A university robotics laboratory studies how a legged machine can run without paying for every hop anew. It needs a one-legged hopping robot that runs on a treadmill. A guide rig holds the robot in one vertical plane and measures its pitch, height and travel. The robot must balance itself fore and aft, and carry its own drive supply and controller. An umbilical brings only signals and the operator's buttons.

Runs are short, indoors and repeated all day, with falls and missed landings among them. Students must be able to retune the machine between runs. A stop button on the robot and another at the operator must each cut both drives, which then stay off until the operator restarts them.

One robot is built a year, in the university's own machine shop. There is no money for moulds or dies that serve a single machine, and the shop's deburring drum takes nothing longer than 250 mm.

| Target | Value |
|---|---|
| Running speed | 1.25 m/s |
| Hip height at the top of a hop | 0.75 m |
| Foot sweep under the hip, running | at least 400 mm |
| Mass, without the rig | at most 16.1 kg |
| Drive supply | 24 V |
| Rated motor power, in all | 160 W |
| Run on one charge | at least 5 minutes |
| Overall length | at most 1,100 mm |
| Body's centre of mass from the hip, along the body | within 10 mm |
| Rig connection, on the hip axis, one side | pilot bore 22 H7; four M6, 10 deep, on a 40 mm circle; reached from outside |
| Bought parts and material | at most €6,000 |

## Design

**What one hop asks**

I take a leg 655 mm long from hip to toe. Swinging 20° each way it sweeps 2 × 655 × sin 20° = 448 mm, so at 1.25 m/s the foot stays down for 0.36 s. At touchdown the hip is about 0.615 m up. Falling there from 0.75 m and rising again takes 0.33 s, so one cycle lasts about 0.69 s.

I expect 18 kg. If the leg shortens by 99 mm, the hip falls 0.194 m from the top of the hop, which gives 18 × 9.81 × 0.194 = 34 J. Part of the forward motion's 14 J comes on top, so the leg has to take in and return about 41 J.

**Springs carry the energy, motors top it up**

A motor that drives the leg's length directly would have to return 41 J in half a stance: 41 / 0.18 = 228 W on average. The whole budget is 160 W. Compressed air could do it, but needs a second supply. So a coil spring carries the hop, and a motor moves the spring's upper seat to replace losses.

The spring has 6 mm wire, 16.5 working coils and a rate of 6.8 N/mm. It is fitted 25 mm short of its free length. With its seat backed off 14 mm, the landing force is 6.8 × (25 + 99 − 14) = 748 N. The stroke is 110 mm, with a rubber buffer behind it. Wire stress is 8 × 748 × 48.6 / (π × 6³) = 429 MPa, or about 506 MPa with the correction for curvature. This comes at every hop, so the wire is chrome-silicon and is shot-peened.

**Swinging the leg from the end of the beam**

A gearbox on the hip axis is compact, but takes every landing error on its teeth. I put the motor at the end of the beam instead. It turns a ball screw of 16 mm lead through a 1:1 belt. The nut pulls cords over two sectors of 80 mm radius on the leg, a reduction of 2π × 80 / 16 = 31.4.

Through that ratio the rotor alone would feel like 0.08 kg m² at the hip, a quarter of the leg's own 0.33 kg m² (estimated from its parts). Springs in the cords keep it off the leg at touchdown.

Those springs must pull 280 N at rest and about 460 N at full stretch, at 1.8 N/mm. Steel coils storing 460² / (2 × 1.8) = 59 J would weigh about 0.4 kg each at 600 MPa in the wire. Latex tubing weighs 26 g and is sold by the metre, which suits the budget. It is stretched by 112 mm. Nut and leg together give back 100 mm, or 108 mm with buffers squeezed, so no cord goes slack until the latex creeps 4 mm. The cords hold 4 kN.

Latex creeps, and varies between lots. Each of the four cord lines therefore ends on a drum that winds it up in steps of about 4 mm.

**What the drives give**

Both axes use the same 80 W brushed motor, encoder and amplifier, to save money and spares. Each motor gives 0.3 N m steadily and 1.78 N m stalled. I take 90% efficiency in the screws.

- **Hip:** the cords see 106 N steady and 629 N at stall. Swinging the leg takes 0.33 × 9.1² × 0.35 = 9.6 N m, or 120 N at the peak and 85 N root mean square over the cycle, plus what rotor and pulleys take. The screw runs in a pair of angular-contact bearings, and the leg hangs in two 6005 bearings, rated for several kilonewtons; a 9 J hit on the leg's stops puts about one on each.
- **Leg:** a screw of 5 mm lead gives 339 N steady and about 2.0 kN at stall. The spring's mean effective load over a cycle is near 400 N. The leg motor therefore works above its steady rating, and its heating decides how long a run may last. Its jaw coupling takes 5 N m.

Neither axis has a brake. When power fails the leg spring drives its nut back onto a rubber bumper; the hip nut has a bumper at each end.

**A beam as long as its cords**

Each cord line needs 210 mm of spring, its plugs and room for both movements. That puts the idlers 452 and 420 mm from the hip, and makes the robot 985 mm long from pulleys to deck.

A welded box would hide the drive and warp its bearing seats. Two 6 mm aluminium side plates, laser-cut and screwed to cross members, stay open for work. Dowels line up the hip and screw bearings. At landing, half the beam, about 6 kg centred 0.35 m out, loads the plates with 6 × 748 / 18 × 0.35 = 87 N m. Across the 54 mm left under the hip notch that is 15 MPa, and the cords' pull above the beam bends it the other way. The plates are too long for the drum, so their edges are broken on a router. The battery tray, at 295 mm, is too long as well; its blank is filed by hand before it is folded. The leg tube's slots are filed too.

The drive batteries lie at the end opposite the hip motor. Lighter cells would cost more, and other parts would have to move toward them to keep the balance. Steel trim plates finish the balance.

**The leg, from motor to sole**

The leg motor stands upright above the hip and partly balances the tube below. The tube is drawn aluminium, 63.5 mm across with a 2 mm wall, threaded at both ends. The lower rod is steel tube ground to 25 mm and runs in an acetal bush. Acetal rings on the spring's seat and piston take side force to the tube and not to the ball nut.

The sole plate rises 1 mm to close a contact switch, then lands on the foot, which takes the whole load.

Rubber saddles stop the leg at 36°. At full nut speed it turns at 592 / 80 = 7.4 rad/s and holds about 9 J. The 40 × 10 mm bars behind the saddles yield only above 7 kN, against about 2 kN here. A leg freed with the nut at the far end can gain 4 × 1,800 × 0.1² / 2 = 36 J, for which saddles and bars must be recalculated.

**How the one-off is made**

Simple plates are laser-cut. Bearing seats are turned or milled in one set-up with the face that locates them. Bars are sawn and drilled in jigs, and rubber is cut from sheet or tube. Nothing needs a mould. Screws, bearings, belt, motors and amplifiers are bought.

**Leads across a swinging joint**

The leg motor's leads are clipped on both sides of the hip with 135 mm between clips, where the stops ask 110 mm. The leg encoder's lead has 240 mm where they ask 205 mm. Plugs on the interface board differ in pin count by type of connection. Both stop buttons lie in the relay's coil circuit, and the relay holds itself in, so only the start button brings the drives back.

**Assembly and service**

The hip drive is built on its end plate, and the leg is completed on the bench. The rear plate takes the drive and cross members, the leg goes in, and the near plate closes the frame. Brackets, bearings and hubs follow. Batteries, rack and deck come next, then the springs, wound up in turn until they pull alike. The springs lie open above the beam, and the battery tray comes off from below with four screws.

**Check against the brief**

- **Speed, 1.25 m/s:** to be tested, as is balancing fore and aft.
- **Hop height, 0.75 m:** to be tested; the landing should use 99 of 110 mm, or an estimated 105 mm with the rig's moving mass and the nut's thrust added, which is a thin margin: the stroke must be worked out again with the rig's real mass.
- **Foot sweep:** to be tested at running pace; 20° each way gives 448 mm, and the stops allow 36°.
- **Mass:** missed, about 18.0 kg by estimate. The lead batteries are part of the price of the budget. Before release they must give way to a lithium iron phosphate pack that can feed both motors at stall and weighs at most 2.7 − (18.0 − 16.1) = 0.8 kg, less the sleeves, the motor guard and any fan named below, with the beam balanced anew without more ballast and the run time worked out again. That only just reaches the limit, on an estimate, so the robot must then be weighed.
- **Supply and motor power:** met, 24 V on board and 2 × 80 = 160 W.
- **Run time:** to be tested. The batteries hold 24 × 3.2 = 77 Wh, and five minutes at 160 W need 13 Wh at the shafts. The leg motor's heat is the greater doubt; both motors' temperature over a day of runs must be calculated, and a fan added if needed.
- **Length:** met, 985 of 1,100 mm.
- **Balance:** to be tested with the lighter pack; estimated at 3 mm with the lead batteries.
- **Rig connection:** met, on the rear hub: 22 H7, four M6, 10 deep, on 40 mm, from outside.
- **Stops and restart:** to be tested on the wired robot.
- **Cost:** not costed; prices must be added up against €6,000. Shared motors, latex and parts without moulds serve it; the lighter pack does not.
- **Falls and missed landings:** not shown; the hip motor hangs unguarded under the beam and needs a guard sized for the blow.
- **Retuning:** to be timed; the cord drums are reached from outside.

Other weak spots are the latex, which needs retensioning, and the leg spring's life, which rests on good peening and is still to be calculated. A latex tube that tears can also lash out at the student who tunes it, so before release each needs a woven sleeve, tied to both plugs and still loose at full stretch, that holds the torn ends. Whether its folds clear the rack when the tube shortens must be tried. The model still has the lead batteries, with the beam balanced for them, and has no sleeves or motor guard yet.

design.py (build123d, millimetres) builds the pieces and their assembly, and ends with product, the parts list, where each made piece names the folder of its shop programs. Its other words: bodies: what moves as one, the first standing still; joins: how the copies of a body hold; joints: a tree, each at 0 in the pose drawn; stops: copies that meet at the end of a range; couples: gears, screws, belts and cables; springs: their two ends; cables: drawn only; order: each copy with the way it comes from, and how far; show: about six seconds of the product at work; yearly: how many are made in a year; spec: the ratings, loads, sizes and flows of such a product; drives: what moves each axis; balances: it walks, flies, swims or balances; tolerances: datums, sizes and fits that matter, by piece. Part 1 of 4:

FILE: design.py
"""A one-legged running robot with a spring in series with each of its two motors."""

import math
from collections import namedtuple

from build123d import *


# ---------------------------------------------------------------- sizes
# Beam sizes count from the hip axis: x toward the electronics, z up. Leg sizes count from it along the leg.

LEAN, SWING = 14, 36  # the leg as it stands, and at its stops
TOE, FOOT_D = -655, 54
HIP_Z = -TOE * math.cos(math.radians(LEAN)) + FOOT_D / 2 * math.sin(math.radians(LEAN))
LEAD_IN, SLIP, PRESS = 0.5, 0.04, 0.04
RING_FIT = 0.01  # a bearing's turning ring is this tight: on a shaft, k5; in an aluminium wheel, N7 with retaining compound
NIP = 0.2  # a cap stands this far off, so that its screws bear on what it holds
BUSH_PLAY = 0.2  # in acetal bushes, before they are pressed in
SEAM = 0.5

# Beam
DRIVE_X, FAR_X = -484, 452
TOP, BOTTOM = -17, -92
INNER, PLATE_T, WALL_T = 52, 6, 12
OUTER = INNER + PLATE_T
NOTCH_R = 38
WINDOW, WINDOW_XS, WINDOW_Z = (44, 32), (-190, -122), -52
AMP_WINDOW, AMP_WINDOW_Z = (96, 38), -49  # behind each amplifier, to lighten the motor's end
WALL_SCREW_ZS = (-27, -84)
DOWEL, WALL_DOWEL_ZS, BRACKET_DOWEL_X = (4, 12), (-41, -69), 28  # ISO 2338 m6
DOWEL_ZONE, PLATE_DOWEL_ZONE = 0.02, 0.06  # position of the dowel holes: in brackets and cross members, and over a side plate's length
WEIGHT, WEIGHTS, WEIGHT_SCREW_Y = (96, 64, 3), 2, 30  # trim plates that balance the beam about the hip
SUPPORT_X = -285
BAR_W, BAR_T, BAR_SCREW_GAP = 20, 12, 10
BAR_XS, TRAY_BAR_X = (195, 350), 163
FACE_SCREW_Y, DECK_SCREW_Y = 20, 27
CLIP_SPOTS = [(-232, -48), (134, -30)]
MOTOR_CLIP_SPOTS = [(x, -25) for x in (-302, -190, -90)]  # for the leg motor's leads

# Hip drive
SCREW_Z, BELT_CENTRES = -54, 67.5
HIP_MOTOR_Z = SCREW_Z - BELT_CENTRES
END_PLATE_HALF, END_PLATE_BOTTOM, BELT_TAKE_UP = 34, -154, 2.5
HIP_SCREW_D, HIP_LEAD, NUT_TRAVEL = 16, 16, 100  # diameter
HOUSING_D, HOUSING_L, HOUSING_PCD, SPIGOT_D, SPIGOT_L = 54, 25, 44, 36, 3
SCREW_BEARING, HIP_BEARING, IDLER_BEARING = (10, 30, 9), (25, 47, 12), (6, 19, 6)  # 7200 and 6200, 6005, 626
SHOULDER_D = 24  # clears the screw bearings' inner rings
BEARING_FLOAT = 1  # between the floating bearing and the floor of its seat
NUT_D, NUT_L, NUT_FLANGE, NUT_PCD = 32, 42, (53, 34, 10), 42  # flanged 1616 ball nut
BUMPER_T = 10
GUIDE_D, GUIDE_Y, GUIDE_Z, GUIDE_SEAT, BUSH_D = 8, 32, -74, 6, 12
YOKE_HALF, YOKE_TOP, YOKE_WAIST, YOKE_BOTTOM = 49, -30, -70, -83
TEETH, BELT_PITCH, BELT_W, BELT_BACK = 38, 5, 15, 1.7  # HTD 325-5M-15
PULLEY_D, PULLEY_FLANGE_D, PULLEY_W, PULLEY_GAP = TEETH * BELT_PITCH / math.pi - 1.14, 65, 19, 5
PULLEY_HUB = (20, 7)  # behind the pulley
LIMIT, LIMIT_Z, LIMIT_SCREW_GAP, SENSING_GAP = (24, 9, 6), -78, 16, 1

# Cords and hip springs
SECTOR_R, CORD_D, CORD_Y = 80, 2, 44
IDLER_R, IDLER_W, IDLER_FLANGE_D, IDLER_GROOVE = 16, 11, 38, 4  # the round groove passes a splice, 2.8 thick
BORE_CLIP = (20, 14, 1)  # DIN 472 19: groove, inside, thickness; drawn without its lugs
KEEPER_T, KEEPER_W, KEEPER_GAP = 1.5, 12, 0.7
IDLER_XS, IDLER_ZS = {-1: -452, 1: 420}, {-1: SCREW_Z + IDLER_R, 1: -29}
EYE_YS, EYE_REACH, EYE_SHANK = {-1: CORD_Y, 1: 35}, 11, 20  # all four pull level with the screw, so that they don't tilt the nut
EYE_PASSAGE = 14  # eye, nut and splice pass into the inner support while the bumper gives
RUBBER_TUBE, RUBBER_D, RUBBER_BORE = (19, 3.2), 12, 2  # outside and bore as sold, 3/4 x 1/8 inch of 35 Shore A, and as stretched
RUBBER_L, RUBBER_FREE, RUBBER_START = 210, 98, 125  # hip and nut together give back 100 of the stretch, and 108 with their buffers squeezed: no cord goes slack
PLUG_D, PLUG_HEAD, PLUG_EYE, PLUG_NECK = 10, 11, 5, (5, 10)
BEAD_D, BEAD_LAND = 12, 2
WAIST_D, WAIST, STUB_END, TWINE = 10.5, (6, 10), 3, 0.8  # under the lashing: the waist's start and end, and the full rubber behind it
CORD_SHIFT = SECTOR_R * math.radians(LEAN)
NUT_BACK = NUT_TRAVEL / 2 - CORD_SHIFT  # travel left toward the motor
NUT_X = DRIVE_X + WALL_T + HOUSING_L + BUMPER_T + NUT_BACK
YOKE_X = NUT_X + NUT_L - NUT_FLANGE[2] - WALL_T
LIMIT_XS = [YOKE_X + WALL_T / 2 - NUT_BACK + run for run in (0, NUT_TRAVEL)]

# Hip pivot
BRACKET_T, BRACKET_R, BRACKET_HALF, BRACKET_BASE = 6, 38, 79, (-54, -35)
BRACKET_SCREW_XS, BRACKET_SCREW_Z = (42, 56, 70), -46
HUB_D, HUB_L, HUB_PCD, HUB_SPIGOT_D, HUB_WALL = 68, 20, 60, 52, 4
HUB_Y = OUTER + BRACKET_T
HUB_REGISTER_L = SPIGOT_L + 0.5  # deeper than the spigot, so that the hub seats on its flange alone
RIG_BOSS, RIG_PILOT, RIG_PCD = (52, 6), 22, 40  # the guide rig's face: pilot H7, four M6
WAVE_WASHER, WAVE_GAP = (46.5, 40, 0.5), 1.5  # 2.5 high when free
SENSOR_D, SENSOR_L, SENSOR_PILOT, SENSOR_PCD = 36, 12, 19, 27
SENSOR_PIN, SENSOR_COUPLING, SENSOR_GRIP, SENSOR_SET = (6, 16), (16, 18), 7, 3  # the coupling takes 7 of pin and shaft, with a set screw 3 from each end
BLOCK_X, BLOCK_Y, BLOCK_BOTTOM, BLOCK_TOP, BLOCK_WINDOW = 37, 39, -26, 38, 42
BLOCK_SCREW, SECTOR_SCREW = (30, 31), (24, 12)
SECTOR_T, SECTOR_RIM, SECTOR_CHORD, SECTOR_LOBE, GROOVE_W = 10, 83, 18, 36, 6
SECTOR_END_R, GROOVE_RUN_OUT = 10, 20  # the groove goes round each end, and runs out at its cutter's radius
SECTOR_POCKET = (42, 74, 36, 8)  # inner and outer radius, half angle, depth
ANCHOR, ANCHOR_D, ANCHOR_T, ANCHOR_DRUM, DRUM_TURNS = (53, 44), 24, 10, (18, 7), 2.3
INDEX_D, INDEX_PCD, INDEX_HOLES, CORD_HOLE = 3.2, 13, 8, (2.5, 5.5)  # the cord's hole: across, and height on the drum
BRACKET_CLIP, SECTOR_CLIP = ((44, -30), 230), ((14, 55), 125)  # the two ends of the motor leads' loop: screw, and the clip's angle
CORD_NOTCH, NOTCH_BEVEL = (58, 10, 30), 2
STUB_FLANGE_D, STUB_FLANGE_T, STUB_SPIGOT, STUB_RECESS, STUB_HOLLOW = 70, 6, (20, 14), (17, 11), (14, 10)  # spigot, recess and hollow
STOP_BAR, STOP_REACH, STOP_SCREW_GAP = (40, 10), 143, 12  # the bar lies flat to the leg, this far down it
STOP_PAD = (40, 25, 20)  # width, thickness under the tube, length

# Motors: 80 W, pilot 32, four M4 on a circle of 48
MOTOR_D, MOTOR_L, MOTOR_PILOT, MOTOR_PCD = 60, 132, 32, 48
SHAFT_D, SHAFT_L, SHAFT_FLAT = 8, 26, 3.5
ENCODER_D, ENCODER_L, ENCODER_PCD, REAR_SHAFT_D = 44, 16, 32, 6
CAP_L, CAP_WALL, CAP_PCD, SOCKET_D, SOCKET_Z = 28, 2, 50, 8, 10
BRUSH_Z, MOTOR_PLUG = -76, (-155, -59, 16, 18, 34)  # the power plug: angle, place along the motor, height, width, length

# Leg
FLANGE_T = 8
MOTOR_FACE = BLOCK_TOP + FLANGE_T
TUBE_D, TUBE_BORE, TUBE_TOP, TUBE_BOTTOM = 63.5, 59.5, 32, -510  # bore
TUBE_THREAD, ROD_THREAD, FINE_PITCH, THREAD_L = 61, 22, 1, 12
THRUST_Z, THRUST_LIP_D, RETAINER_T, RETAINER_BORE = -25, 68.5, 4, 16
COUPLING_D, COUPLING_HUB_L, SPIDER = 20, 10, (11, 4)  # jaw coupling, size 9; spider: core, leg
LEG_SCREW_D, LEG_LEAD = 12, 5
LEG_NUT_D, LEG_NUT_L, LEG_NUT_FLANGE, LEG_NUT_PCD, LEG_NUT_RANGE = 24, 38, (42, 10), 32, (-10, 23)
# The nut ends on rubber of 75 Shore A both ways: outside, bore, length, and the give that the key's slot leaves it.
LEG_BUMPER, LEG_BUMPER_GIVE = (40, 18, 40), 18  # a landing without power, 17 J, squeezes it 12
THRUST_BUMPER, THRUST_BUMPER_GIVE = (30, 17, 20), 12  # the stalled motor squeezes it 7
CUP_D, CUP_FLOOR, CUP_SPIGOT_L, TIP_WASHER = 34, 3, 2, (15, 3)
SEAT_D, SEAT_T, SEAT_SPIGOT = 56, 16, (35, 12)
SEAT_RING_LIP, SEAT_RING_PLAY, LAND_D = (54, 2), 0.3, 58  # the land of retainer and piston clears the tube
LEG_BUMPER_Z = THRUST_Z - RETAINER_T - LEG_BUMPER[2]
SEAT_Z = LEG_BUMPER_Z - LEG_NUT_RANGE[1] - LEG_NUT_FLANGE[1] - SEAT_T
THRUST_BUMPER_Z = SEAT_Z - SEAT_SPIGOT[1] + LEG_NUT_RANGE[0] - THRUST_BUMPER[2]
TIP_BEARING_Z = THRUST_BUMPER_Z - CUP_FLOOR - SCREW_BEARING[2]
SPRING_L, SPRING_FREE, SPRING_D, SPRING_WIRE, SPRING_COILS = 295, 320, 54.6, 6, 16.5  # 6.8 N/mm in shot-peened chrome-silicon wire
SPRING_GUIDE, SPRING_GUIDE_BORE, SPRING_GUIDE_FLANGE, SPRING_SPIGOT = (40, 150), 35.5, (55, 3), (42, 6)
SPRING_TOP = SEAT_Z - SPRING_GUIDE_FLANGE[1]
KEY_D, KEY_L, KEY_SUNK = 10, 13, 8
MAGNET, LEG_LIMIT, LEG_LIMIT_ANGLE, LEG_LIMIT_Z = (6, 3), (6, 8, 36), 117, -149  # the switch trips 3 before the lower bumper
STROKE, EXTENSION_T = 110, 10
PISTON_T, PISTON_D, PISTON_LIP, RING_PLAY = 24, 54, 4, 0.4
PISTON_Z = SPRING_TOP - SPRING_L - PISTON_T
COLLAR_TOP = PISTON_Z - EXTENSION_T
ROD_D, ROD_BORE, FOOT_T, SOLE_T = 25, 20.6, 6, 3  # bore
EXTENSION_D, EXTENSION_BORE, EXTENSION_SEAT_T = 48, ROD_D + 2, 3  # the rubber ring that catches the piston, and the flange under it
SOLE_PLATE_T, SOLE_TRAVEL, SOLE_STEM_D, SOLE_TIP_D = 2, 1, 12, 9
FOOT_NECK, SOLE_BUSH, SOLE_PIN, SOLE_PIN_Z = (20, 57), (15, 40), (3, 20), 52  # heights count from the foot's underside
SOLE_SPRING_D, SOLE_SPRING_WIRE, SOLE_SPRING_COILS, SOLE_SPRING_L, SOLE_SPRING_FREE = 14.5, 1, 3, 8, 14  # 8 N, twenty times the sole's weight
FOOT_SWITCH, FOOT_SWITCH_Y, SWITCH_PAD, SWITCH_GAP = (8, 1), 14, (8, 3), 0.2
GRIP, GRIP_Y, GRIP_SCREW_X = (17, 6, 2), 21.5, 5.5
FOOT_LEAD_D, LEAD_GROOVE = 1.4, (3, 1.1)  # the groove is shallower than the leads
FOOT_Z, FOOT_TURN = TOE + SOLE_T + SOLE_PLATE_T + SOLE_TRAVEL, -45  # its leads leave it behind the rod
ROD_BOTTOM = FOOT_Z + FOOT_T
BUFFER, BUFFER_GIVE = (62, 37, 15), 9  # the foot ends its stroke on this rubber ring; a fall of 250 squeezes it 6
COLLAR_BOTTOM, NOSE_Z = ROD_BOTTOM + STROKE + BUFFER[2], ROD_BOTTOM + STROKE + BUFFER_GIVE
ROD_BUSH, WIPER = (30, 30), (33, 5)  # outside, length
POT_Y, POT_D, POT_TOP, POT_L, POT_ROD_D = 46, 13, -138, 160, 4
LUG_D, LUG_Z, LUG_L, LUG_SLOT = 8, PISTON_Z + 14, 13, 2
POT_EYE, POT_EYE_Y, POT_EYE_SLOT = (16, 14, 18), 34, (10, 8.1, 7)
CLAMP_ZS, CLAMP_T, CLAMP_EAR, CLAMP_LUG, CLAMP_SCREW_YS = (-220, -290), 6, (20, 63), (6, 40), (35.5, 58)
MOTOR_TIE_ZS, HIP_TIE_ZS, LEG_TIE_Z = (-92, -128), (-24, -37), -497
LEAD_TIES, LEAD_EYE = [(-206, 250), (-276, 180)], 3  # height, and the angle at which the foot's leads pass under the tie

# Electrics
AMP, AMP_X, AMP_Z, AMP_BASE_T, AMP_SCREWS = (129, 76, 25), -388, -62, 3, (61.5, (10, -20))
BATTERY, BATTERY_XS = (134, 67, 60), (236, 370)  # sealed 12 V, 3.2 Ah
TRAY_T, TRAY_HALF, TRAY_WALL, TRAY_TAB = 2, 38, 24, 30
UPRIGHT_T, UPRIGHT_HALF, UPRIGHT_TOP, UPRIGHT_SLOT = 6, 29, 66, (44, 16, -3)
SHELF_T, SHELF_Z, SHELF_HALF, SHELF_LIP, SHELF_SCREW_DROP = 1.5, 30, 32, 19, 12
RACK_XS = (BAR_XS[0] + BAR_W / 2, BAR_XS[1] - BAR_W / 2)
RACK_X, SHELF_L = sum(RACK_XS) / 2, RACK_XS[1] - RACK_XS[0] - 2 * UPRIGHT_T
BOARD_T, STANDOFF_D, STANDOFF_L = 1.6, 4.2, 12
INTERFACE, CONTROLLER, BOARD_MARGIN = (108, 64), (84, 50), 4.5  # the two circuit boards
PLUG_SPOTS = [(x, y) for y in (-25, 25) for x in (-36, -18, 0, 18, 36)]
# Each pin-out has a pin count of its own, so that a swapped lead does no harm
PLUG_PINS = {"Stop plug": 2, "Pot plug": 3, "Signal plug": 4, "Command plug": 5, "Relay plug": 6}
PLUG_KINDS = [f"{kind} plug" for kind in ("Command", "Signal", "Pot", "Pot", "Signal", "Signal", "Command", "Signal", "Relay", "Stop")]
LINK_SPOT, INLET_SPOT, UMBILICAL_SPOT = (-28, 0), (34, 0), (46, 0)
RELAY_X, BLOCK_TERMINAL_X, UNIT_SCREW_Y = 24, -24, 10  # under the shelf
RELAY, TERMINAL_BLOCK, FUSE = (28, 30, 24), (22, 44, 14), (22, 44, 16)  # relay and block
RELAY_POLES, BLOCK_POLES = 6, 4
DECK_T, DECK_HALF = 3, 33
BUTTON_SPOT, FUSE_SPOT, BUTTON_TRAVEL = (396, -4), (465, -10), 4
CLIP, MOTOR_CLIP, LEAD_CLIP = (18, 18, 1.5, 12), (5.5, 9, 1.5, 8), (3, 9, 1, 8)  # P-clips: bore, from screw to cable, thickness, width
BUNDLE_D, LINE_PLUG, LEAD_PLUG, CHARGE_PLUG = 15, (24, 13, 9), (22, 10, 8), (26, 12, 10)  # plugs: length, width, height
CASE, CASE_WALL, CASE_X, CASE_Z, BACK_T, COVER_T = (110, 60, 75.5), 3, 265, -36, 4, 2
POST_AF, POST_L, POST_SPOT, CASE_SCREW = 7, 75, (47.5, 22.5), (26, -6)  # the posts are shorter than the case, so the cover clamps it
POWER_SPOT, POWER_BUSH, POWER_TRAVEL = (-5, 55), (6, 8), 2  # the controller's switch
GROMMET_D, GROMMET_BORE, GROMMET_SPOTS = 12, 7, [(10, 44), (-12, 30)]
PACK, PACK_X, CONVERTER, CONVERTER_X, SLAB_SCREW = (130, 66, 16), 12, (94, 72, 24), -3, (32, 26)
FILM_T = 0.3  # stick-on markers on the amplifier, the case and the leg
AMP_MARKER = [(-58, 20), (16, 20), (58, -18), (58, -37), (-6, -37)]
CASE_MARKER = [(-41, 28), (18, 28), (53, -6), (53, -10), (35, -28), (-8, -28), (-41, 5)]
LEG_MARKER = (-482, 245, 58, 160, -95)  # lower edge, first angle, height, span, twist
MARKER_SNIP = 10  # degrees off each sharp corner

# ---------------------------------------------------------------- holes
# Metric screws: pitch, clearance hole, socket head (diameter, height, key)
PITCH = {3: 0.5, 4: 0.7, 5: 0.8, 6: 1}
CLEARANCE = {3: 3.4, 4: 4.5, 5: 5.5, 6: 6.6}
CAP_HEAD = {3: (5.5, 3, 2.5), 4: (7, 4, 3), 5: (8.5, 5, 4), 6: (10, 6, 5)}
UP, DOWN = (0, 0, 1), (0, 0, -1)

Holes = namedtuple("Holes", "kind d spots way depth through sink", defaults=(True, 0))


def plain(d, spots, way, depth):
    return Holes("drill", d, spots, way, depth)


def clear(screw, spots, way, depth):
    return Holes("drill", CLEARANCE[screw], spots, way, depth)


def sunk(screw, spots, way, depth):
    return Holes("drill", CLEARANCE[screw], spots, way, depth, sink=2.24 * screw)


def reamed(d, spots, way, depth, through=True):
    return Holes("ream", d, spots, way, depth, through, d + 0.6)


def tapped(screw, spots, way, depth, through=False):
    return Holes("tap", screw, spots, way, depth, through)


def ring(pcd, z, count=4, first=45):
    return [(pcd / 2 * math.cos(a), pcd / 2 * math.sin(a), z) for a in (math.radians(first + 360 * k / count) for k in range(count))]


def corners(x, y, z):
    return [(sx * x, sy * y, z) for sx in (-1, 1) for sy in (-1, 1)]


def facing(spot, way):
    """A place at spot whose z points along way."""
    return Plane(spot, x_dir=(0, 1, 0) if abs(way[0]) > 0.9 else (1, 0, 0), z_dir=way).location


def half_section(*steps):
    """Half of a turned shape, from its corners: (diameter, z) or (diameter, z, chamfer)."""
    spots, outline = [Vector(step[0] / 2, step[1]) for step in steps], []
    for k, (step, spot) in enumerate(zip(steps, spots)):
        neighbours = (spots[k - 1], spots[(k + 1) % len(spots)])
        outline += [spot + (other - spot).normalized() * step[2] for other in neighbours] if len(step) > 2 else [spot]
    return Plane.XZ * Face(Wire.make_polygon(outline))


def drill(*table):
    """Cuts a table of holes into the part in hand. A blind tapped hole is drilled two pitches deeper than its thread."""
    for row in table:
        mouth = [(0, -1), (max(row.sink, row.d), -1)] + ([(row.sink, 0), (row.d, (row.sink - row.d) / 2)] if row.sink else [])
        if row.through:
            end = [(row.d, row.depth + 0.5), (0, row.depth + 0.5)]
        elif row.kind == "drill":
            end = [(row.d, row.depth), (0, row.depth + 0.3 * row.d)]
        else:
            core, deep = (row.d - PITCH[row.d], row.depth + 2 * PITCH[row.d]) if row.kind == "tap" else (row.d - 0.3, row.depth + 0.5)
            end = [(row.d, row.depth), (core, row.depth), (core, deep), (0, deep + 0.3 * core)]
        with Locations(*[facing(spot, row.way) for spot in row.spots]):
            add(Solid.revolve(half_section(*mouth, *end), 360, Axis.Z), mode=Mode.SUBTRACT)


def threads(*table):
    """The tapped holes of a table, as the product lists them."""
    return [{"male": False, "d": row.d, "pitch": PITCH[row.d], "from": list(spot), "to": list(Vector(spot) + Vector(row.way) * row.depth)}
            for row in table if row.kind == "tap" for spot in row.spots]


def thread(male, d, pitch, start, end):
    return [{"male": male, "d": d, "pitch": pitch, "from": [0, 0, start], "to": [0, 0, end]}]


def bore(spot, *steps):
    """Cuts a stepped round seat along z into the part in hand."""
    with Locations(spot):
        add(Solid.revolve(half_section((0, steps[0][1]), *steps, (0, steps[-1][1])), 360, Axis.Z), mode=Mode.SUBTRACT)


def make_sleeve(outside, inside, length, edge=0):
    with BuildPart() as sleeve:
        with BuildSketch():
            Circle(outside / 2)
            Circle(inside / 2, mode=Mode.SUBTRACT)
        extrude(amount=length)
        if edge:
            chamfer(sleeve.edges().filter_by(GeomType.CIRCLE), edge)
    return sleeve.part


ON_BASE = (Align.CENTER, Align.CENTER, Align.MIN)
UNDER_BASE = (Align.CENTER, Align.CENTER, Align.MAX)


def slotted_head(d, height):
    """The head of a screw that comes with a bought unit."""
    with BuildPart() as head:
        Cylinder(d / 2, height, align=ON_BASE)
        with Locations((0, 0, height)):
            Box(d, d / 6, height / 2, align=UNDER_BASE, mode=Mode.SUBTRACT)
    return head.part


def seam(length, width, z, corner=1):
    """Cuts the joint between a bought unit's shell and its lid round the part in hand."""
    with BuildSketch(Plane.XY.offset(z), mode=Mode.PRIVATE) as band:
        Rectangle(length + 1, width + 1)
        RectangleRounded(length - 2 * SEAM, width - 2 * SEAM, corner - SEAM, mode=Mode.SUBTRACT)
    add(extrude(band.sketch, SEAM, mode=Mode.PRIVATE), mode=Mode.SUBTRACT)

# ---------------------------------------------------------------- beam
WALL_SCREWS = [(x + WALL_T / 2, z) for x in (DRIVE_X, SUPPORT_X, FAR_X - WALL_T) for z in WALL_SCREW_ZS]
STOP_BACK = TUBE_D / 2 + STOP_PAD[1]  # from the leg's axis to the bar
STOP_SPOTS = [Vector(STOP_BACK + STOP_BAR[1] / 2, s * STOP_SCREW_GAP / 2 - STOP_REACH).rotate(Axis.Z, SWING) for s in (-1, 1)]
STOP_SCREWS = [(end * spot.X, spot.Y) for end in (-1, 1) for spot in STOP_SPOTS]
BAR_SCREWS = [(x + s * BAR_SCREW_GAP / 2, TOP - BAR_T / 2) for x in BAR_XS for s in (-1, 1)]
TRAY_BAR_SCREWS = [(TRAY_BAR_X, BOTTOM + BAR_W / 2 + s * BAR_SCREW_GAP / 2) for s in (-1, 1)]
BRACKET_SCREWS = [(s * x, BRACKET_SCREW_Z) for s in (-1, 1) for x in BRACKET_SCREW_XS]
WALL_DOWELS = [(x + WALL_T / 2, z) for x in (DRIVE_X, SUPPORT_X) for z in WALL_DOWEL_ZS]
BRACKET_DOWELS = [(s * BRACKET_DOWEL_X, BRACKET_SCREW_Z) for s in (-1, 1)]
DOWEL_PRESS, DOWEL_SLIP = DOWEL[0] - 0.03, DOWEL[0] + 0.03
AMP_HOLES = clear(3, [(s * AMP_SCREWS[0], y, AMP_BASE_T) for s in (-1, 1) for y in AMP_SCREWS[1]], DOWN, AMP_BASE_T)
LIMIT_SCREWS = [(x + s * LIMIT_SCREW_GAP / 2, LIMIT_Z) for x in LIMIT_XS for s in (-1, 1)]


def on_face(spots, z):
    return [(x, y, z) for x, y in spots]


SIDE_PLATE_HOLES = [
    clear(5, on_face(WALL_SCREWS + STOP_SCREWS, PLATE_T), DOWN, PLATE_T),
    clear(4, on_face(BAR_SCREWS + TRAY_BAR_SCREWS, PLATE_T), DOWN, PLATE_T),
    reamed(DOWEL_PRESS, on_face(WALL_DOWELS + BRACKET_DOWELS, PLATE_T), DOWN, PLATE_T),
    tapped(6, [(IDLER_XS[end], IDLER_ZS[end], PLATE_T) for end in (-1, 1)], DOWN, PLATE_T, True),
    tapped(5, on_face(BRACKET_SCREWS + [(CASE_X + s * CASE_SCREW[0], CASE_Z + CASE_SCREW[1]) for s in (-1, 1)], PLATE_T), DOWN, PLATE_T, True),
    tapped(4, on_face(CLIP_SPOTS + MOTOR_CLIP_SPOTS, PLATE_T), DOWN, PLATE_T, True),
    tapped(3, on_face(LIMIT_SCREWS + [(AMP_X + x, AMP_Z + y) for x, y, _ in AMP_HOLES.spots], PLATE_T), DOWN, PLATE_T, True)]


def make_side_plate():
    """Both are drilled and reamed as a pair. Their dowels bring the hip's two bearings, and the hip screw's, into line."""
    with BuildPart() as plate:
        with BuildSketch() as outline:
            with Locations((DRIVE_X, BOTTOM)):
                Rectangle(FAR_X - DRIVE_X, TOP - BOTTOM, align=Align.MIN)
            Circle(NOTCH_R, mode=Mode.SUBTRACT)
            fillet(outline.vertices().filter_by(lambda v: abs(v.Y - TOP) < 0.1 or v.Y < BOTTOM + 0.1), 1.5)
            with Locations(*[(x, WINDOW_Z) for x in WINDOW_XS]):
                RectangleRounded(*WINDOW, 6, mode=Mode.SUBTRACT)
            with Locations((AMP_X, AMP_WINDOW_Z)):
                RectangleRounded(*AMP_WINDOW, 6, mode=Mode.SUBTRACT)
        extrude(amount=PLATE_T)
        drill(*SIDE_PLATE_HOLES)
    return plate.part


WALL_EDGE_HOLES = [tapped(5, [(s * INNER, z, WALL_T / 2) for z in WALL_SCREW_ZS], (-s, 0, 0), 12) for s in (-1, 1)]
WALL_DOWEL_HOLES = [reamed(DOWEL_SLIP, [(s * INNER, z, WALL_T / 2) for z in WALL_DOWEL_ZS], (-s, 0, 0), 7, False) for s in (-1, 1)]
GUIDE_SPOTS = [(s * GUIDE_Y, GUIDE_Z, WALL_T) for s in (-1, 1)]
GUIDE_SLIP = GUIDE_D + 0.03
GUIDE_SCREW_HOLES = clear(4, GUIDE_SPOTS, DOWN, WALL_T)
HOUSING_SCREW_HOLES = sunk(4, [(x, y + SCREW_Z, z) for x, y, z in ring(HOUSING_PCD, 0)], UP, WALL_T)
MOTOR_OPENING = MOTOR_PILOT + 0.4
MOTOR_SLOTS = [(x, y + HIP_MOTOR_Z) for x, y, _ in ring(MOTOR_PCD, 0)]


def make_end_plate():
    """Carries the hip screw's fixed bearings, the guide rods in blind seats, and the motor in slots that tension the belt."""
    with BuildPart() as plate:
        with BuildSketch() as outline:
            half = [(INNER, TOP), (INNER, BOTTOM), (END_PLATE_HALF, BOTTOM - 18), (END_PLATE_HALF, END_PLATE_BOTTOM)]
            Polygon(*[(-x, y) for x, y in half], *half[::-1], align=None)
            fillet(outline.vertices().filter_by(lambda v: v.Y < BOTTOM - 1), 22)
            with Locations(*MOTOR_SLOTS):
                SlotCenterToCenter(BELT_TAKE_UP, CLEARANCE[4], rotation=90, mode=Mode.SUBTRACT)
            with Locations((0, HIP_MOTOR_Z)):
                SlotCenterToCenter(BELT_TAKE_UP, MOTOR_OPENING, rotation=90, mode=Mode.SUBTRACT)
        extrude(amount=WALL_T)
        bore((0, SCREW_Z), (SHOULDER_D, 0), (SHOULDER_D, WALL_T - SPIGOT_L), (SPIGOT_D, WALL_T - SPIGOT_L),
             (SPIGOT_D, WALL_T - LEAD_IN), (SPIGOT_D + 2 * LEAD_IN, WALL_T))
        for y, z, _ in GUIDE_SPOTS:
            bore((y, z), (GUIDE_SLIP, WALL_T - GUIDE_SEAT), (GUIDE_SLIP, WALL_T - LEAD_IN), (GUIDE_SLIP + 2 * LEAD_IN, WALL_T))
        drill(GUIDE_SCREW_HOLES, HOUSING_SCREW_HOLES, *WALL_EDGE_HOLES, *WALL_DOWEL_HOLES)
    return plate.part


FLOATING_SEAT = (SCREW_BEARING[1], SCREW_BEARING[2] + BEARING_FLOAT)
SUPPORT_HOLES = [reamed(GUIDE_SLIP, GUIDE_SPOTS, DOWN, WALL_T), plain(EYE_PASSAGE, [(s * EYE_YS[1], SCREW_Z, WALL_T) for s in (-1, 1)], DOWN, WALL_T)]
SUPPORT_MOUTHS = [(y, z, row.d) for row in SUPPORT_HOLES for y, z, _ in row.spots]  # rods and eyes enter from the motor's side


def make_inner_support():
    """Holds the hip screw's floating bearing and the guide rods; two cords pass through it."""
    with BuildPart() as support:
        with BuildSketch():
            with Locations((-INNER, BOTTOM)):
                Rectangle(2 * INNER, TOP - BOTTOM, align=Align.MIN)
        extrude(amount=WALL_T)
        seat, depth = FLOATING_SEAT
        bore((0, SCREW_Z), (SHOULDER_D, 0), (SHOULDER_D, WALL_T - depth), (seat, WALL_T - depth), (seat, WALL_T - LEAD_IN), (seat + 2 * LEAD_IN, WALL_T))
        drill(*SUPPORT_HOLES, *WALL_EDGE_HOLES, *WALL_DOWEL_HOLES)
        for y, z, d in SUPPORT_MOUTHS:
            bore((y, z), (d + 2 * LEAD_IN, 0), (d, LEAD_IN))
    return support.part


WEIGHT_Z = (TOP + BOTTOM) / 2
FAR_MEMBER_HOLES = [tapped(5, [(s * WEIGHT_SCREW_Y, WEIGHT_Z, WALL_T) for s in (-1, 1)], DOWN, WALL_T, True),
                    tapped(4, [(s * FACE_SCREW_Y, BOTTOM, WALL_T / 2) for s in (-1, 1)], (0, 1, 0), 10),
                    tapped(4, [(s * DECK_SCREW_Y, TOP, WALL_T / 2) for s in (-1, 1)], (0, -1, 0), 10), *WALL_EDGE_HOLES]


def make_far_member():
    with BuildPart() as member:
        with BuildSketch():
            with Locations((-INNER, BOTTOM)):
                Rectangle(2 * INNER, TOP - BOTTOM, align=Align.MIN)
        extrude(amount=WALL_T)
        drill(*FAR_MEMBER_HOLES)
    return member.part


WEIGHT_HOLES = clear(5, [(s * WEIGHT_SCREW_Y, 0, WEIGHT[2]) for s in (-1, 1)], DOWN, WEIGHT[2])


def make_trim_weight():
    with BuildPart() as weight:
        with BuildSketch():
            RectangleRounded(*WEIGHT[:2], 3)
        extrude(amount=WEIGHT[2])
        drill(WEIGHT_HOLES)
    return weight.part


CROSS_BAR_HOLES = [*[tapped(4, [(k * BAR_SCREW_GAP / 2, s * INNER, 0) for k in (-1, 1)], (0, -s, 0), 12) for s in (-1, 1)],
                   tapped(4, [(BAR_W / 2, s * FACE_SCREW_Y, 0) for s in (-1, 1)], (-1, 0, 0), BAR_W, True),
                   tapped(4, [(0, s * DECK_SCREW_Y, BAR_T / 2) for s in (-1, 1)], DOWN, BAR_T, True)]


def make_cross_bar():
    """Two hold the batteries down and carry the rack; the third, on edge, carries the tray."""
    with BuildPart() as bar:
        Box(BAR_W, 2 * INNER, BAR_T)
        drill(*CROSS_BAR_HOLES)
    return bar.part


STOP_BAR_HOLES = [tapped(5, [(0, s * INNER, k * STOP_SCREW_GAP / 2) for k in (-1, 1)], (0, -s, 0), 12) for s in (-1, 1)]


def make_stop_bar():
    """Backs two pads. It yields at 7.6 kN."""
    with BuildPart() as bar:
        Box(STOP_BAR[1], 2 * INNER, STOP_BAR[0])
        drill(*STOP_BAR_HOLES)
    return bar.part


def make_stop_pad():
    """A saddle of 50 Shore A for the leg's tube. The 8 J of a full run of the hip nut squeeze a pair 9, with 2.1 kN or 1.3 MPa; twice that energy 12, with 3.5 kN."""
    width, _, length = STOP_PAD
    with BuildPart() as pad:
        with BuildSketch() as outline:
            Rectangle(STOP_BACK, width, align=(Align.MIN, Align.CENTER))
            Circle(TUBE_D / 2, mode=Mode.SUBTRACT)
            fillet(outline.vertices().group_by(Axis.X)[0], 1.5)
        extrude(amount=length)
    return pad.part


# ---------------------------------------------------------------- hip drive
HOUSING_HOLES = tapped(4, ring(HOUSING_PCD, NIP), UP, 15)


def make_screw_housing():
    """Screws from outside draw it to the end plate, and clamp the outer rings of the bearing pair."""
    _, seat, width = SCREW_BEARING
    floor = 2 * width - SPIGOT_L
    with BuildPart() as housing:
        revolve(half_section((seat, NIP - SPIGOT_L, LEAD_IN), (SPIGOT_D - SLIP, NIP - SPIGOT_L, LEAD_IN), (SPIGOT_D - SLIP, NIP), (HOUSING_D, NIP, LEAD_IN),
                             (HOUSING_D, HOUSING_L, LEAD_IN), (SHOULDER_D, HOUSING_L, LEAD_IN), (SHOULDER_D, floor), (seat, floor)), Axis.Z)
        drill(HOUSING_HOLES)
    return housing.part


def make_nut_bumper():
    return make_sleeve(NUT_D + 2, HIP_SCREW_D + 3, BUMPER_T)


NUT_SPOTS = [(sx * NUT_PCD / 2 * math.cos(math.radians(30)), sy * NUT_PCD / 4) for sx in (-1, 1) for sy in (-1, 1)]
NUT_HOLES = clear(4, on_face(NUT_SPOTS, NUT_L), DOWN, NUT_FLANGE[2])
YOKE_HOLES = [tapped(4, [(x, y + SCREW_Z, WALL_T) for x, y in NUT_SPOTS] + [(s * y, SCREW_Z, WALL_T) for s in (-1, 1) for y in EYE_YS.values()], DOWN, WALL_T, True),
              reamed(BUSH_D, GUIDE_SPOTS, DOWN, WALL_T)]


def make_yoke():
    """Its lower flanks pass the limit switches."""
    flank = INNER - LIMIT[2] - SENSING_GAP
    with BuildPart() as yoke:
        with BuildSketch() as outline:
            half = [(30, YOKE_TOP), (YOKE_HALF, -42), (YOKE_HALF, YOKE_WAIST + YOKE_HALF - flank), (flank, YOKE_WAIST), (flank, YOKE_BOTTOM)]
            Polygon(*[(-x, y) for x, y in half], *half[::-1], align=None)
            fillet(outline.vertices().filter_by(lambda v: abs(v.Y - YOKE_WAIST) > 0.1), 3)
            fillet(outline.vertices().filter_by(lambda v: abs(v.Y - YOKE_WAIST) < 0.1), 8)
        extrude(amount=WALL_T)
        bore((0, SCREW_Z), (NUT_D, 0), (NUT_D, WALL_T - LEAD_IN), (NUT_D + 2 * LEAD_IN, WALL_T))
        drill(*YOKE_HOLES)
    return yoke.part


CIRCLIP = (15, 11.5, 1)  # DIN 471 12: outside, groove, thickness; drawn without its lugs


def make_guide_bush():
    """Held in the yoke between its flange and a circlip."""
    flange, groove, width = CIRCLIP
    outside, inside, end = BUSH_D + PRESS, GUIDE_D + BUSH_PLAY, -width - 2
    with BuildPart() as bush:
        revolve(half_section((inside, end, 0.3), (outside, end, LEAD_IN), (outside, -width - 0.1), (groove, -width - 0.1), (groove, 0), (outside, 0), (outside, WALL_T),
                             (flange, WALL_T), (flange, WALL_T + 2, 0.3), (inside, WALL_T + 2, 0.3)), Axis.Z)
    return bush.part


GUIDE_X = DRIVE_X + WALL_T - GUIDE_SEAT
GUIDE_L = SUPPORT_X + WALL_T - GUIDE_X
GUIDE_ROD_HOLES = tapped(4, [(0, 0, 0)], UP, 12)


def make_guide_rod():
    """Hardened and ground shafting, 8 h6. A screw draws it to the floor of its seat; the other end slides in the inner support."""
    with BuildPart() as rod:
        revolve(half_section((0, 0), (GUIDE_D, 0, LEAD_IN), (GUIDE_D, GUIDE_L, LEAD_IN), (0, GUIDE_L)), Axis.Z)
        drill(GUIDE_ROD_HOLES)
    return rod.part


JOURNAL_L = 25


def screw_end(length):
    """Corners of a ball screw's driven end, from its shoulder at z = 0: bearing journal, M10 x 0.75, then 8 across."""
    journal = SCREW_BEARING[0]
    return [(journal, 0), (journal, JOURNAL_L, LEAD_IN), (SHAFT_D, JOURNAL_L), (SHAFT_D, length, LEAD_IN), (0, length)]


def shaft_flat(start, end):
    """Cuts the flat for a set screw on an 8 mm shaft."""
    with Locations((SHAFT_FLAT, 0, start)):
        Box(2, SHAFT_D, end - start, align=(Align.MIN, Align.CENTER, Align.MIN), mode=Mode.SUBTRACT)


HIP_SHOULDER_X = DRIVE_X + WALL_T - SPIGOT_L + 2 * SCREW_BEARING[2]
PULLEY_X = DRIVE_X - PULLEY_GAP
LOCKNUT_THREAD = thread(True, 10, 0.75, 2 * SCREW_BEARING[2] - 1, JOURNAL_L)


def make_hip_ball_screw():
    journal, width = SCREW_BEARING[0] + RING_FIT, SCREW_BEARING[2]
    tail, nose = HIP_SHOULDER_X - (SUPPORT_X + WALL_T - width), HIP_SHOULDER_X - PULLEY_X + PULLEY_W
    with BuildPart() as screw:
        revolve(half_section((0, tail - width - 1), (journal, tail - width - 1, LEAD_IN), (journal, tail), (HIP_SCREW_D, tail, LEAD_IN),
                             (HIP_SCREW_D, 0, LEAD_IN), *screw_end(nose)), Axis.Z)
        shaft_flat(JOURNAL_L + 1, nose)
    return screw.part


def make_hip_ball_nut():
    across, flats, thick = NUT_FLANGE
    with BuildPart() as nut:
        revolve(half_section((HIP_SCREW_D + 0.1, 0), (NUT_D - SLIP, 0, 1), (NUT_D - SLIP, NUT_L - thick), (across, NUT_L - thick, LEAD_IN),
                             (across, NUT_L, LEAD_IN), (HIP_SCREW_D + 0.1, NUT_L)), Axis.Z)
        Box(across + 1, flats, NUT_L, align=ON_BASE, mode=Mode.INTERSECT)
        drill(NUT_HOLES)
    return nut.part


PULLEY_SET_Z = -PULLEY_GAP / 2
PULLEY_HOLES = tapped(4, [(PULLEY_HUB[0] / 2, 0, PULLEY_SET_Z)], (-1, 0, 0), 6.5, True)


def make_pulley(recessed=False):
    """HTD 5M, flanged. A key reaches the hub's set screw between pulley and end plate. The screw's pulley is recessed to keep its inertia low."""
    with BuildPart() as pulley:
        with BuildSketch():
            Circle(PULLEY_D / 2)
            with PolarLocations(PULLEY_D / 2 - 0.5, TEETH):
                Circle(1.6, mode=Mode.SUBTRACT)
        extrude(amount=PULLEY_W)
        with Locations((0, 0, 0), (0, 0, PULLEY_W - 1.5)):
            Cylinder(PULLEY_FLANGE_D / 2, 1.5, align=ON_BASE)
        Cylinder(PULLEY_HUB[0] / 2, PULLEY_HUB[1], align=UNDER_BASE)
        Hole(SHAFT_D / 2)
        if recessed:
            revolve(half_section((18, PULLEY_W), (20, PULLEY_W - 5), (46, PULLEY_W - 5), (48, PULLEY_W)), Axis.Z, mode=Mode.SUBTRACT)
            drill(plain(10, ring(33, PULLEY_W), DOWN, PULLEY_W))
        drill(PULLEY_HOLES)
    return pulley.part


def make_belt():
    """Drawn without its teeth"""
    with BuildPart() as belt:
        with BuildSketch():
            SlotCenterToCenter(BELT_CENTRES, PULLEY_D + 2 * BELT_BACK)
            SlotCenterToCenter(BELT_CENTRES, PULLEY_D, mode=Mode.SUBTRACT)
        extrude(amount=BELT_W / 2, both=True)
    return belt.part


EYE_D = 9
EYE_END = EYE_REACH - EYE_D / 2 - EYE_SHANK


def make_cord_eye():
    """M4 eye bolt that trims a cord between two steps of its anchor. The yoke's face is z = 0."""
    with BuildPart() as eye:
        revolve(half_section((0, EYE_END), (4, EYE_END, 0.4), (4, EYE_REACH - 3), (0, EYE_REACH - 3)), Axis.Z)
        with Locations(Location((0, 0, EYE_REACH), (0, 90, 0))):
            Cylinder(EYE_D / 2, 4.2)
            Hole(2)
    return eye.part


IDLER_ROOT = IDLER_R - CORD_D / 2
IDLER_CLIP_Z = IDLER_BEARING[2] / 2
BORE_CLIP_GROOVE = (BORE_CLIP[0], BORE_CLIP[2] + 0.1)


def make_idler(grooved=True):
    """16 cord diameters across; polyethylene cord wants 10. Its bearing lies under the cord, between a lip and a circlip."""
    seat, lip, half = IDLER_BEARING[1] - RING_FIT, IDLER_BEARING[1] - 3, IDLER_W / 2
    with BuildPart() as idler:
        revolve(half_section((lip, -half), (IDLER_FLANGE_D, -half, LEAD_IN), (IDLER_FLANGE_D, half, LEAD_IN),
                             (seat, half, LEAD_IN), (seat, -IDLER_CLIP_Z), (lip, -IDLER_CLIP_Z)), Axis.Z)
        if grooved:
            with BuildSketch(Plane.XZ):
                with Locations((IDLER_ROOT, 0)):
                    SlotOverall(3 * IDLER_GROOVE, IDLER_GROOVE, align=(Align.MIN, Align.CENTER))
            revolve(axis=Axis.Z, mode=Mode.SUBTRACT)
            with Locations((0, 0, IDLER_CLIP_Z)):
                Cylinder(BORE_CLIP_GROOVE[0] / 2, BORE_CLIP_GROOVE[1], align=ON_BASE, mode=Mode.SUBTRACT)
    return idler.part


def make_idler_spacer():
    return make_sleeve(10, 6.2, INNER - KEEPER_T - CORD_Y - IDLER_CLIP_Z, 0.2)


KEEPER_L, KEEPER_H = IDLER_FLANGE_D + 2 * (KEEPER_GAP + KEEPER_T), INNER - CORD_Y + IDLER_W / 2
KEEPER_HOLES = clear(6, [(0, 0, KEEPER_T)], DOWN, KEEPER_T)


def make_cord_keeper():
    """Clamped under the idler's spacer. Its two tabs close the groove where the cord runs on and off."""
    with BuildPart() as keeper:
        extrude(Plane.YZ * channel(KEEPER_L, KEEPER_H, KEEPER_T), KEEPER_W / 2, both=True)
        drill(KEEPER_HOLES)
    return keeper.part


PLUG_HOLES = [Holes("drill", 4, [(0, s * PLUG_D / 2, PLUG_EYE)], (0, -s, 0), PLUG_D / 2, sink=7) for s in (-1, 1)]
BEAD_SLOPE = (BEAD_D - PLUG_NECK[0]) / 2
# Neck and bead, from the rubber's end inward: diameter, depth
BEAD = [(PLUG_NECK[0], 0), PLUG_NECK, (BEAD_D, PLUG_NECK[1] + BEAD_SLOPE), (BEAD_D, PLUG_NECK[1] + BEAD_SLOPE + BEAD_LAND), (PLUG_NECK[0], PLUG_NECK[1] + 3 * BEAD_SLOPE + BEAD_LAND)]
RUBBER_STUB = [(RUBBER_TUBE[0], 0), (RUBBER_TUBE[0], STUB_END), (WAIST_D, WAIST[0]), (WAIST_D, WAIST[1])]


def make_spring_plug():
    """The rubber tube ends at z = 0. The bead is wider than the lashing, so it can't pull through; the cord's eye is flared both ways."""
    with BuildPart() as plug:
        revolve(half_section((0, -BEAD[-1][1]), *[(d, -depth) for d, depth in BEAD[::-1]], (PLUG_D, 0), (PLUG_D, PLUG_HEAD, 1.5), (0, PLUG_HEAD)), Axis.Z)
        drill(*PLUG_HOLES)
    return plug.part


def make_hip_spring():
    """Latex tubing, stretched between the lashings to 2.4 times its length: 280 N, 1.8 N/mm. Over the beads and behind the lashings it keeps its full size."""
    tip = BEAD[-1][1]
    outside = [*RUBBER_STUB, (RUBBER_TUBE[0], BEAD[2][1] - 1), (RUBBER_TUBE[0], BEAD[3][1] + 1), (RUBBER_D, tip + 6)]
    inside = [*BEAD, (RUBBER_BORE, tip + 2)]
    with BuildPart() as spring:
        revolve(half_section(*outside, *[(d, RUBBER_L - z) for d, z in outside[::-1] + inside], *inside[::-1]), Axis.Z)
    return spring.part


def make_lashing():
    """A constrictor knot that necks the rubber to the section it has at full stretch, whipped on over the rubber's end to the plug's head."""
    with BuildPart() as lashing:
        revolve(half_section(*[(d, -depth) for d, depth in RUBBER_STUB], (WAIST_D + 4 * TWINE, -WAIST[1]), (WAIST_D + 4 * TWINE, -WAIST[0]), (RUBBER_TUBE[0] + 2 * TWINE, -STUB_END),
                             (RUBBER_TUBE[0] + 2 * TWINE, TWINE / 2), (PLUG_D + 2 * TWINE, 2 * TWINE), (PLUG_D, 2 * TWINE), (PLUG_D, 0)), Axis.Z)
    return lashing.part


# ---------------------------------------------------------------- hip pivot
BRACKET_BORE = HIP_BEARING[1] + 1  # the outer ring is free to move inward
BRACKET_HOLES = [clear(5, on_face(BRACKET_SCREWS, BRACKET_T), DOWN, BRACKET_T), tapped(4, ring(HUB_PCD, BRACKET_T) + on_face(BRACKET_CLIP[:1], BRACKET_T), DOWN, BRACKET_T, True),
                 reamed(DOWEL_SLIP, on_face(BRACKET_DOWELS, BRACKET_T), DOWN, BRACKET_T)]


def make_hip_bracket():
    low, high = BRACKET_BASE
    flank = math.radians(62)
    touch = (BRACKET_R * math.sin(flank), BRACKET_R * math.cos(flank))
    foot = touch[0] + (touch[1] - high) / math.tan(flank)
    with BuildPart() as bracket:
        with BuildSketch() as outline:
            half = [touch, (foot, high), (BRACKET_HALF, high), (BRACKET_HALF, low)]
            with BuildLine():
                Polyline(*[(-x, y) for x, y in half], *half[::-1])
                ThreePointArc(touch, (0, BRACKET_R), (-touch[0], touch[1]))
            make_face()
            fillet(outline.vertices().filter_by(lambda v: abs(abs(v.X) - foot) < 0.1), 15)
            fillet(outline.vertices().filter_by(lambda v: abs(v.X) > BRACKET_HALF - 0.1), 2)
        extrude(amount=BRACKET_T)
        bore((0, 0), (BRACKET_BORE, 0), (BRACKET_BORE, BRACKET_T - HUB_REGISTER_L), (HUB_SPIGOT_D, BRACKET_T - HUB_REGISTER_L), (HUB_SPIGOT_D, BRACKET_T - LEAD_IN), (HUB_SPIGOT_D + 2 * LEAD_IN, BRACKET_T))
        drill(*BRACKET_HOLES)
    return bracket.part


STUB_Y = BLOCK_Y + SECTOR_T

STUB_SHOULDER = HUB_Y - SPIGOT_L - STUB_Y
STUB_L = STUB_SHOULDER + HIP_BEARING[2]
STUB_FLOOR = STUB_L - STUB_RECESS[1]
SENSOR_COUPLING_Z = STUB_FLOOR + 1
SENSOR_COUPLING_END = STUB_Y + SENSOR_COUPLING_Z + SENSOR_COUPLING[1] - HUB_Y  # in the hub
HUB_KEY_WAY = Vector(0, 1, 0).rotate(Axis.Z, -LEAN)
HUB_HOLES = [clear(4, ring(HUB_PCD, HUB_L), DOWN, HUB_L), clear(3, ring(SENSOR_PCD, HUB_L, 3, 90), DOWN, HUB_WALL),
             clear(3, [tuple(Vector(0, 0, SENSOR_COUPLING_END - SENSOR_SET) - HUB_KEY_WAY * (HUB_D / 2))], tuple(HUB_KEY_WAY), (HUB_D - HIP_BEARING[1]) / 2 + 3)]


def make_hub():
    """The near hub: its shoulder places the leg sideways, and it carries the angle sensor. A key reaches the sensor's coupling from below"""
    _, seat, width = HIP_BEARING
    with BuildPart() as hub:
        revolve(half_section((seat, -SPIGOT_L, LEAD_IN), (HUB_SPIGOT_D - SLIP, -SPIGOT_L, LEAD_IN), (HUB_SPIGOT_D - SLIP, 0), (HUB_D, 0, LEAD_IN),
                             (HUB_D, HUB_L, LEAD_IN), (SENSOR_PILOT, HUB_L, LEAD_IN), (SENSOR_PILOT, HUB_L - HUB_WALL), (seat - 6, HUB_L - HUB_WALL),
                             (seat - 6, width - SPIGOT_L), (seat, width - SPIGOT_L)), Axis.Z)
        drill(*HUB_HOLES)
    return hub.part


RIG_FACE = HUB_L + RIG_BOSS[1]
RIG_HUB_HOLES = [HUB_HOLES[0], tapped(6, ring(RIG_PCD, RIG_FACE, 4, 0), DOWN, 10)]


def make_rig_hub():
    """The rear hub. The guide rig's pivot is screwed to its boss from outside. Its bearing floats on a wave washer, which takes up the frame's tolerance"""
    _, seat, width = HIP_BEARING
    floor = width - SPIGOT_L + WAVE_GAP
    with BuildPart() as hub:
        revolve(half_section((seat, -SPIGOT_L, LEAD_IN), (HUB_SPIGOT_D - SLIP, -SPIGOT_L, LEAD_IN), (HUB_SPIGOT_D - SLIP, 0), (HUB_D, 0, LEAD_IN), (HUB_D, HUB_L, LEAD_IN),
                             (RIG_BOSS[0], HUB_L), (RIG_BOSS[0], RIG_FACE, LEAD_IN), (RIG_PILOT, RIG_FACE, LEAD_IN), (RIG_PILOT, floor + 1), (seat - 8, floor + 1),
                             (seat - 8, floor), (seat, floor)), Axis.Z)
        drill(*RIG_HUB_HOLES)
    return hub.part


def make_wave_washer():
    """Drawn with two waves, 0.2 higher than its gap"""
    outside, inside, thick = WAVE_WASHER
    rise = WAVE_GAP + 0.2 - thick
    with BuildPart() as washer:
        with BuildSketch(Plane.XZ):
            with BuildLine():
                for z in (0, thick):
                    ThreePointArc((-outside / 2, z), (0, z + rise), (outside / 2, z))
                for x in (-outside / 2, outside / 2):
                    Line((x, 0), (x, thick))
            make_face()
        extrude(amount=outside, both=True)
        add(Pos(0, 0, -1) * make_sleeve(outside - 0.1, inside, WAVE_GAP + 2), mode=Mode.INTERSECT)
    return washer.part


SENSOR_HOLES = tapped(3, ring(SENSOR_PCD, 0, 3, 90), UP, 7)


def make_hip_sensor():
    """Servo-mount potentiometer with three solder posts."""
    with BuildPart() as sensor:
        revolve(half_section((6.1, -2), (SENSOR_PILOT - SLIP, -2, LEAD_IN), (SENSOR_PILOT - SLIP, 0), (SENSOR_D, 0), (SENSOR_D, 2), (SENSOR_D - 3, 2),
                             (SENSOR_D - 3, 4), (SENSOR_D, 4), (SENSOR_D, SENSOR_L, 1), (0, SENSOR_L), (0, 9), (6.1, 9)), Axis.Z)
        with Locations(*ring(18, SENSOR_L, 3, 90)):
            Cylinder(1.5, 4, align=ON_BASE)
        drill(SENSOR_HOLES)
    return sensor.part


def make_hip_sensor_shaft():
    tip = SENSOR_COUPLING_END - SENSOR_GRIP - HUB_L
    with BuildPart() as shaft:
        revolve(half_section((0, tip), (SENSOR_PIN[0], tip, LEAD_IN), (SENSOR_PIN[0], 9), (0, 9)), Axis.Z)
    return shaft.part


SENSOR_COUPLING_HOLES = tapped(3, [(0, -SENSOR_COUPLING[0] / 2, z) for z in (SENSOR_SET, SENSOR_COUPLING[1] - SENSOR_SET)], (0, 1, 0), (SENSOR_COUPLING[0] - SENSOR_PIN[0]) / 2, True)


def make_sensor_coupling():
    """A slit flexure: it has no backlash, and keeps the axle's run-out off the sensor's bearings."""
    outside, length = SENSOR_COUPLING
    with BuildPart() as coupling:
        add(make_sleeve(outside, SENSOR_PIN[0], length, 0.3))
        for k in range(4):
            with Locations(Pos(0, 0, length / 2 + 1.2 * (k - 1.5)) * Rot(0, 0, 90 * k)):
                Box(outside, outside, 0.5, align=(Align.MIN, Align.CENTER, Align.CENTER), mode=Mode.SUBTRACT)
        drill(SENSOR_COUPLING_HOLES)
    return coupling.part


SENSOR_PIN_Z = SENSOR_COUPLING_Z + SENSOR_GRIP - SENSOR_PIN[1]
STUB_PIN_HOLE = Holes("ream", SENSOR_PIN[0] - 0.03, [(0, 0, STUB_FLOOR)], DOWN, STUB_FLOOR - SENSOR_PIN_Z, False, SENSOR_PIN[0] + 0.6)
STUB_HOLES = [sunk(5, corners(*SECTOR_SCREW, STUB_FLANGE_T), DOWN, STUB_FLANGE_T),
              clear(3, [(0, -HIP_BEARING[0] / 2, SENSOR_COUPLING_Z + SENSOR_SET)], (0, 1, 0), (HIP_BEARING[0] - STUB_RECESS[0]) / 2)]


def make_stub_axle(recessed=True):
    """The near one takes a pin and the sensor's coupling in its recess; the set screw goes in through the journal."""
    journal, spigot, depth = HIP_BEARING[0] + RING_FIT, STUB_SPIGOT[0] - SLIP, STUB_SPIGOT[1]
    hollow, floor, shoulder = STUB_HOLLOW[0], STUB_HOLLOW[1] - depth, HIP_BEARING[0] + 5
    with BuildPart() as stub:
        revolve(half_section((0, floor + 0.3 * hollow), (hollow, floor), (hollow, -depth), (spigot, -depth, LEAD_IN), (spigot, 0), (STUB_FLANGE_D, 0, LEAD_IN),
                             (STUB_FLANGE_D, STUB_FLANGE_T, LEAD_IN), (shoulder, STUB_FLANGE_T), (shoulder, STUB_SHOULDER), (journal, STUB_SHOULDER),
                             (journal, STUB_L, LEAD_IN), (0, STUB_L)), Axis.Z)
        if recessed:
            bore((0, 0), (STUB_RECESS[0], STUB_FLOOR), (STUB_RECESS[0], STUB_L))
            drill(STUB_PIN_HOLE)
        drill(*STUB_HOLES)
    return stub.part


# Under each anchor, two holes for its lock screw lie a step and a half apart, which halves the step.
LOCK_SPOTS = [(s * (ANCHOR[0] - INDEX_PCD / 2 * math.cos(a)), ANCHOR[1] + INDEX_PCD / 2 * math.sin(a), 0) for s in (-1, 1) for a in (0, math.radians(1.5 * 360 / INDEX_HOLES))]
SECTOR_HOLES = [clear(5, corners(*SECTOR_SCREW, 0), UP, SECTOR_T), tapped(5, [(s * ANCHOR[0], ANCHOR[1], 0) for s in (-1, 1)], UP, SECTOR_T, True),
                tapped(3, LOCK_SPOTS, UP, SECTOR_T, True), clear(4, on_face(SECTOR_CLIP[:1], 0), UP, SECTOR_T)]


def sector_outline():
    x, width, top = CORD_NOTCH
    with BuildSketch() as outline:
        Circle(SECTOR_RIM)
        split(bisect_by=Plane.XZ.offset(-SECTOR_CHORD), keep=Keep.BOTTOM)
        Circle(SECTOR_LOBE)
        Rectangle(2 * SECTOR_LOBE, SECTOR_CHORD, align=(Align.CENTER, Align.MIN))
        with Locations(*[(s * x, top - width) for s in (-1, 1)]):
            SlotOverall(2 * width, width, rotation=90, mode=Mode.SUBTRACT)
        on_chord = outline.vertices().filter_by(lambda v: abs(v.Y - SECTOR_CHORD) < 0.1)
        fillet(on_chord.filter_by(lambda v: abs(v.X) < SECTOR_LOBE + 1), 6)
        fillet(on_chord.filter_by(lambda v: SECTOR_LOBE + 1 < abs(v.X) < x + width), 3)
        fillet(on_chord.filter_by(lambda v: abs(v.X) > x + width), SECTOR_END_R)
    return outline.sketch


def sector_pocket():
    inner, outer, angle, _ = SECTOR_POCKET
    reach = 2 * outer * math.tan(math.radians(angle))
    with BuildSketch() as pocket:
        Circle(outer)
        Circle(inner, mode=Mode.SUBTRACT)
        Polygon((0, 0), (reach, 2 * outer), (-reach, 2 * outer), align=None, mode=Mode.INTERSECT)
        fillet(pocket.vertices(), 6)
    return pocket.sketch


GROOVE_ROOT = SECTOR_R - CORD_D / 2
GROOVE_END_R = SECTOR_END_R - (SECTOR_RIM - GROOVE_ROOT)
GROOVE_TURN = (math.sqrt((SECTOR_RIM - SECTOR_END_R) ** 2 - (SECTOR_CHORD + SECTOR_END_R) ** 2), SECTOR_CHORD + SECTOR_END_R)


def sector_groove():
    x, y = GROOVE_TURN
    with BuildSketch() as core:
        Circle(GROOVE_ROOT)
        split(bisect_by=Plane.XZ.offset(GROOVE_END_R - y), keep=Keep.BOTTOM)
        fillet(core.vertices().filter_by(lambda v: abs(v.Y - y + GROOVE_END_R) < 0.1), GROOVE_END_R)
    with BuildSketch() as groove:
        Circle(SECTOR_RIM + 2)
        add(core.sketch, mode=Mode.SUBTRACT)
        with Locations((0, y)):
            Rectangle(2 * x, 2 * SECTOR_RIM, align=(Align.CENTER, Align.MAX), mode=Mode.SUBTRACT)
        with Locations(*[(s * x, y - GROOVE_END_R - GROOVE_RUN_OUT) for s in (-1, 1)]):
            Circle(GROOVE_RUN_OUT)
    return groove.sketch


NOTCH_ENDS = [(s * CORD_NOTCH[0], CORD_NOTCH[2] - CORD_NOTCH[1] / 2) for s in (-1, 1)]
NOTCH_MOUTH = CORD_NOTCH[1] + 2 * NOTCH_BEVEL
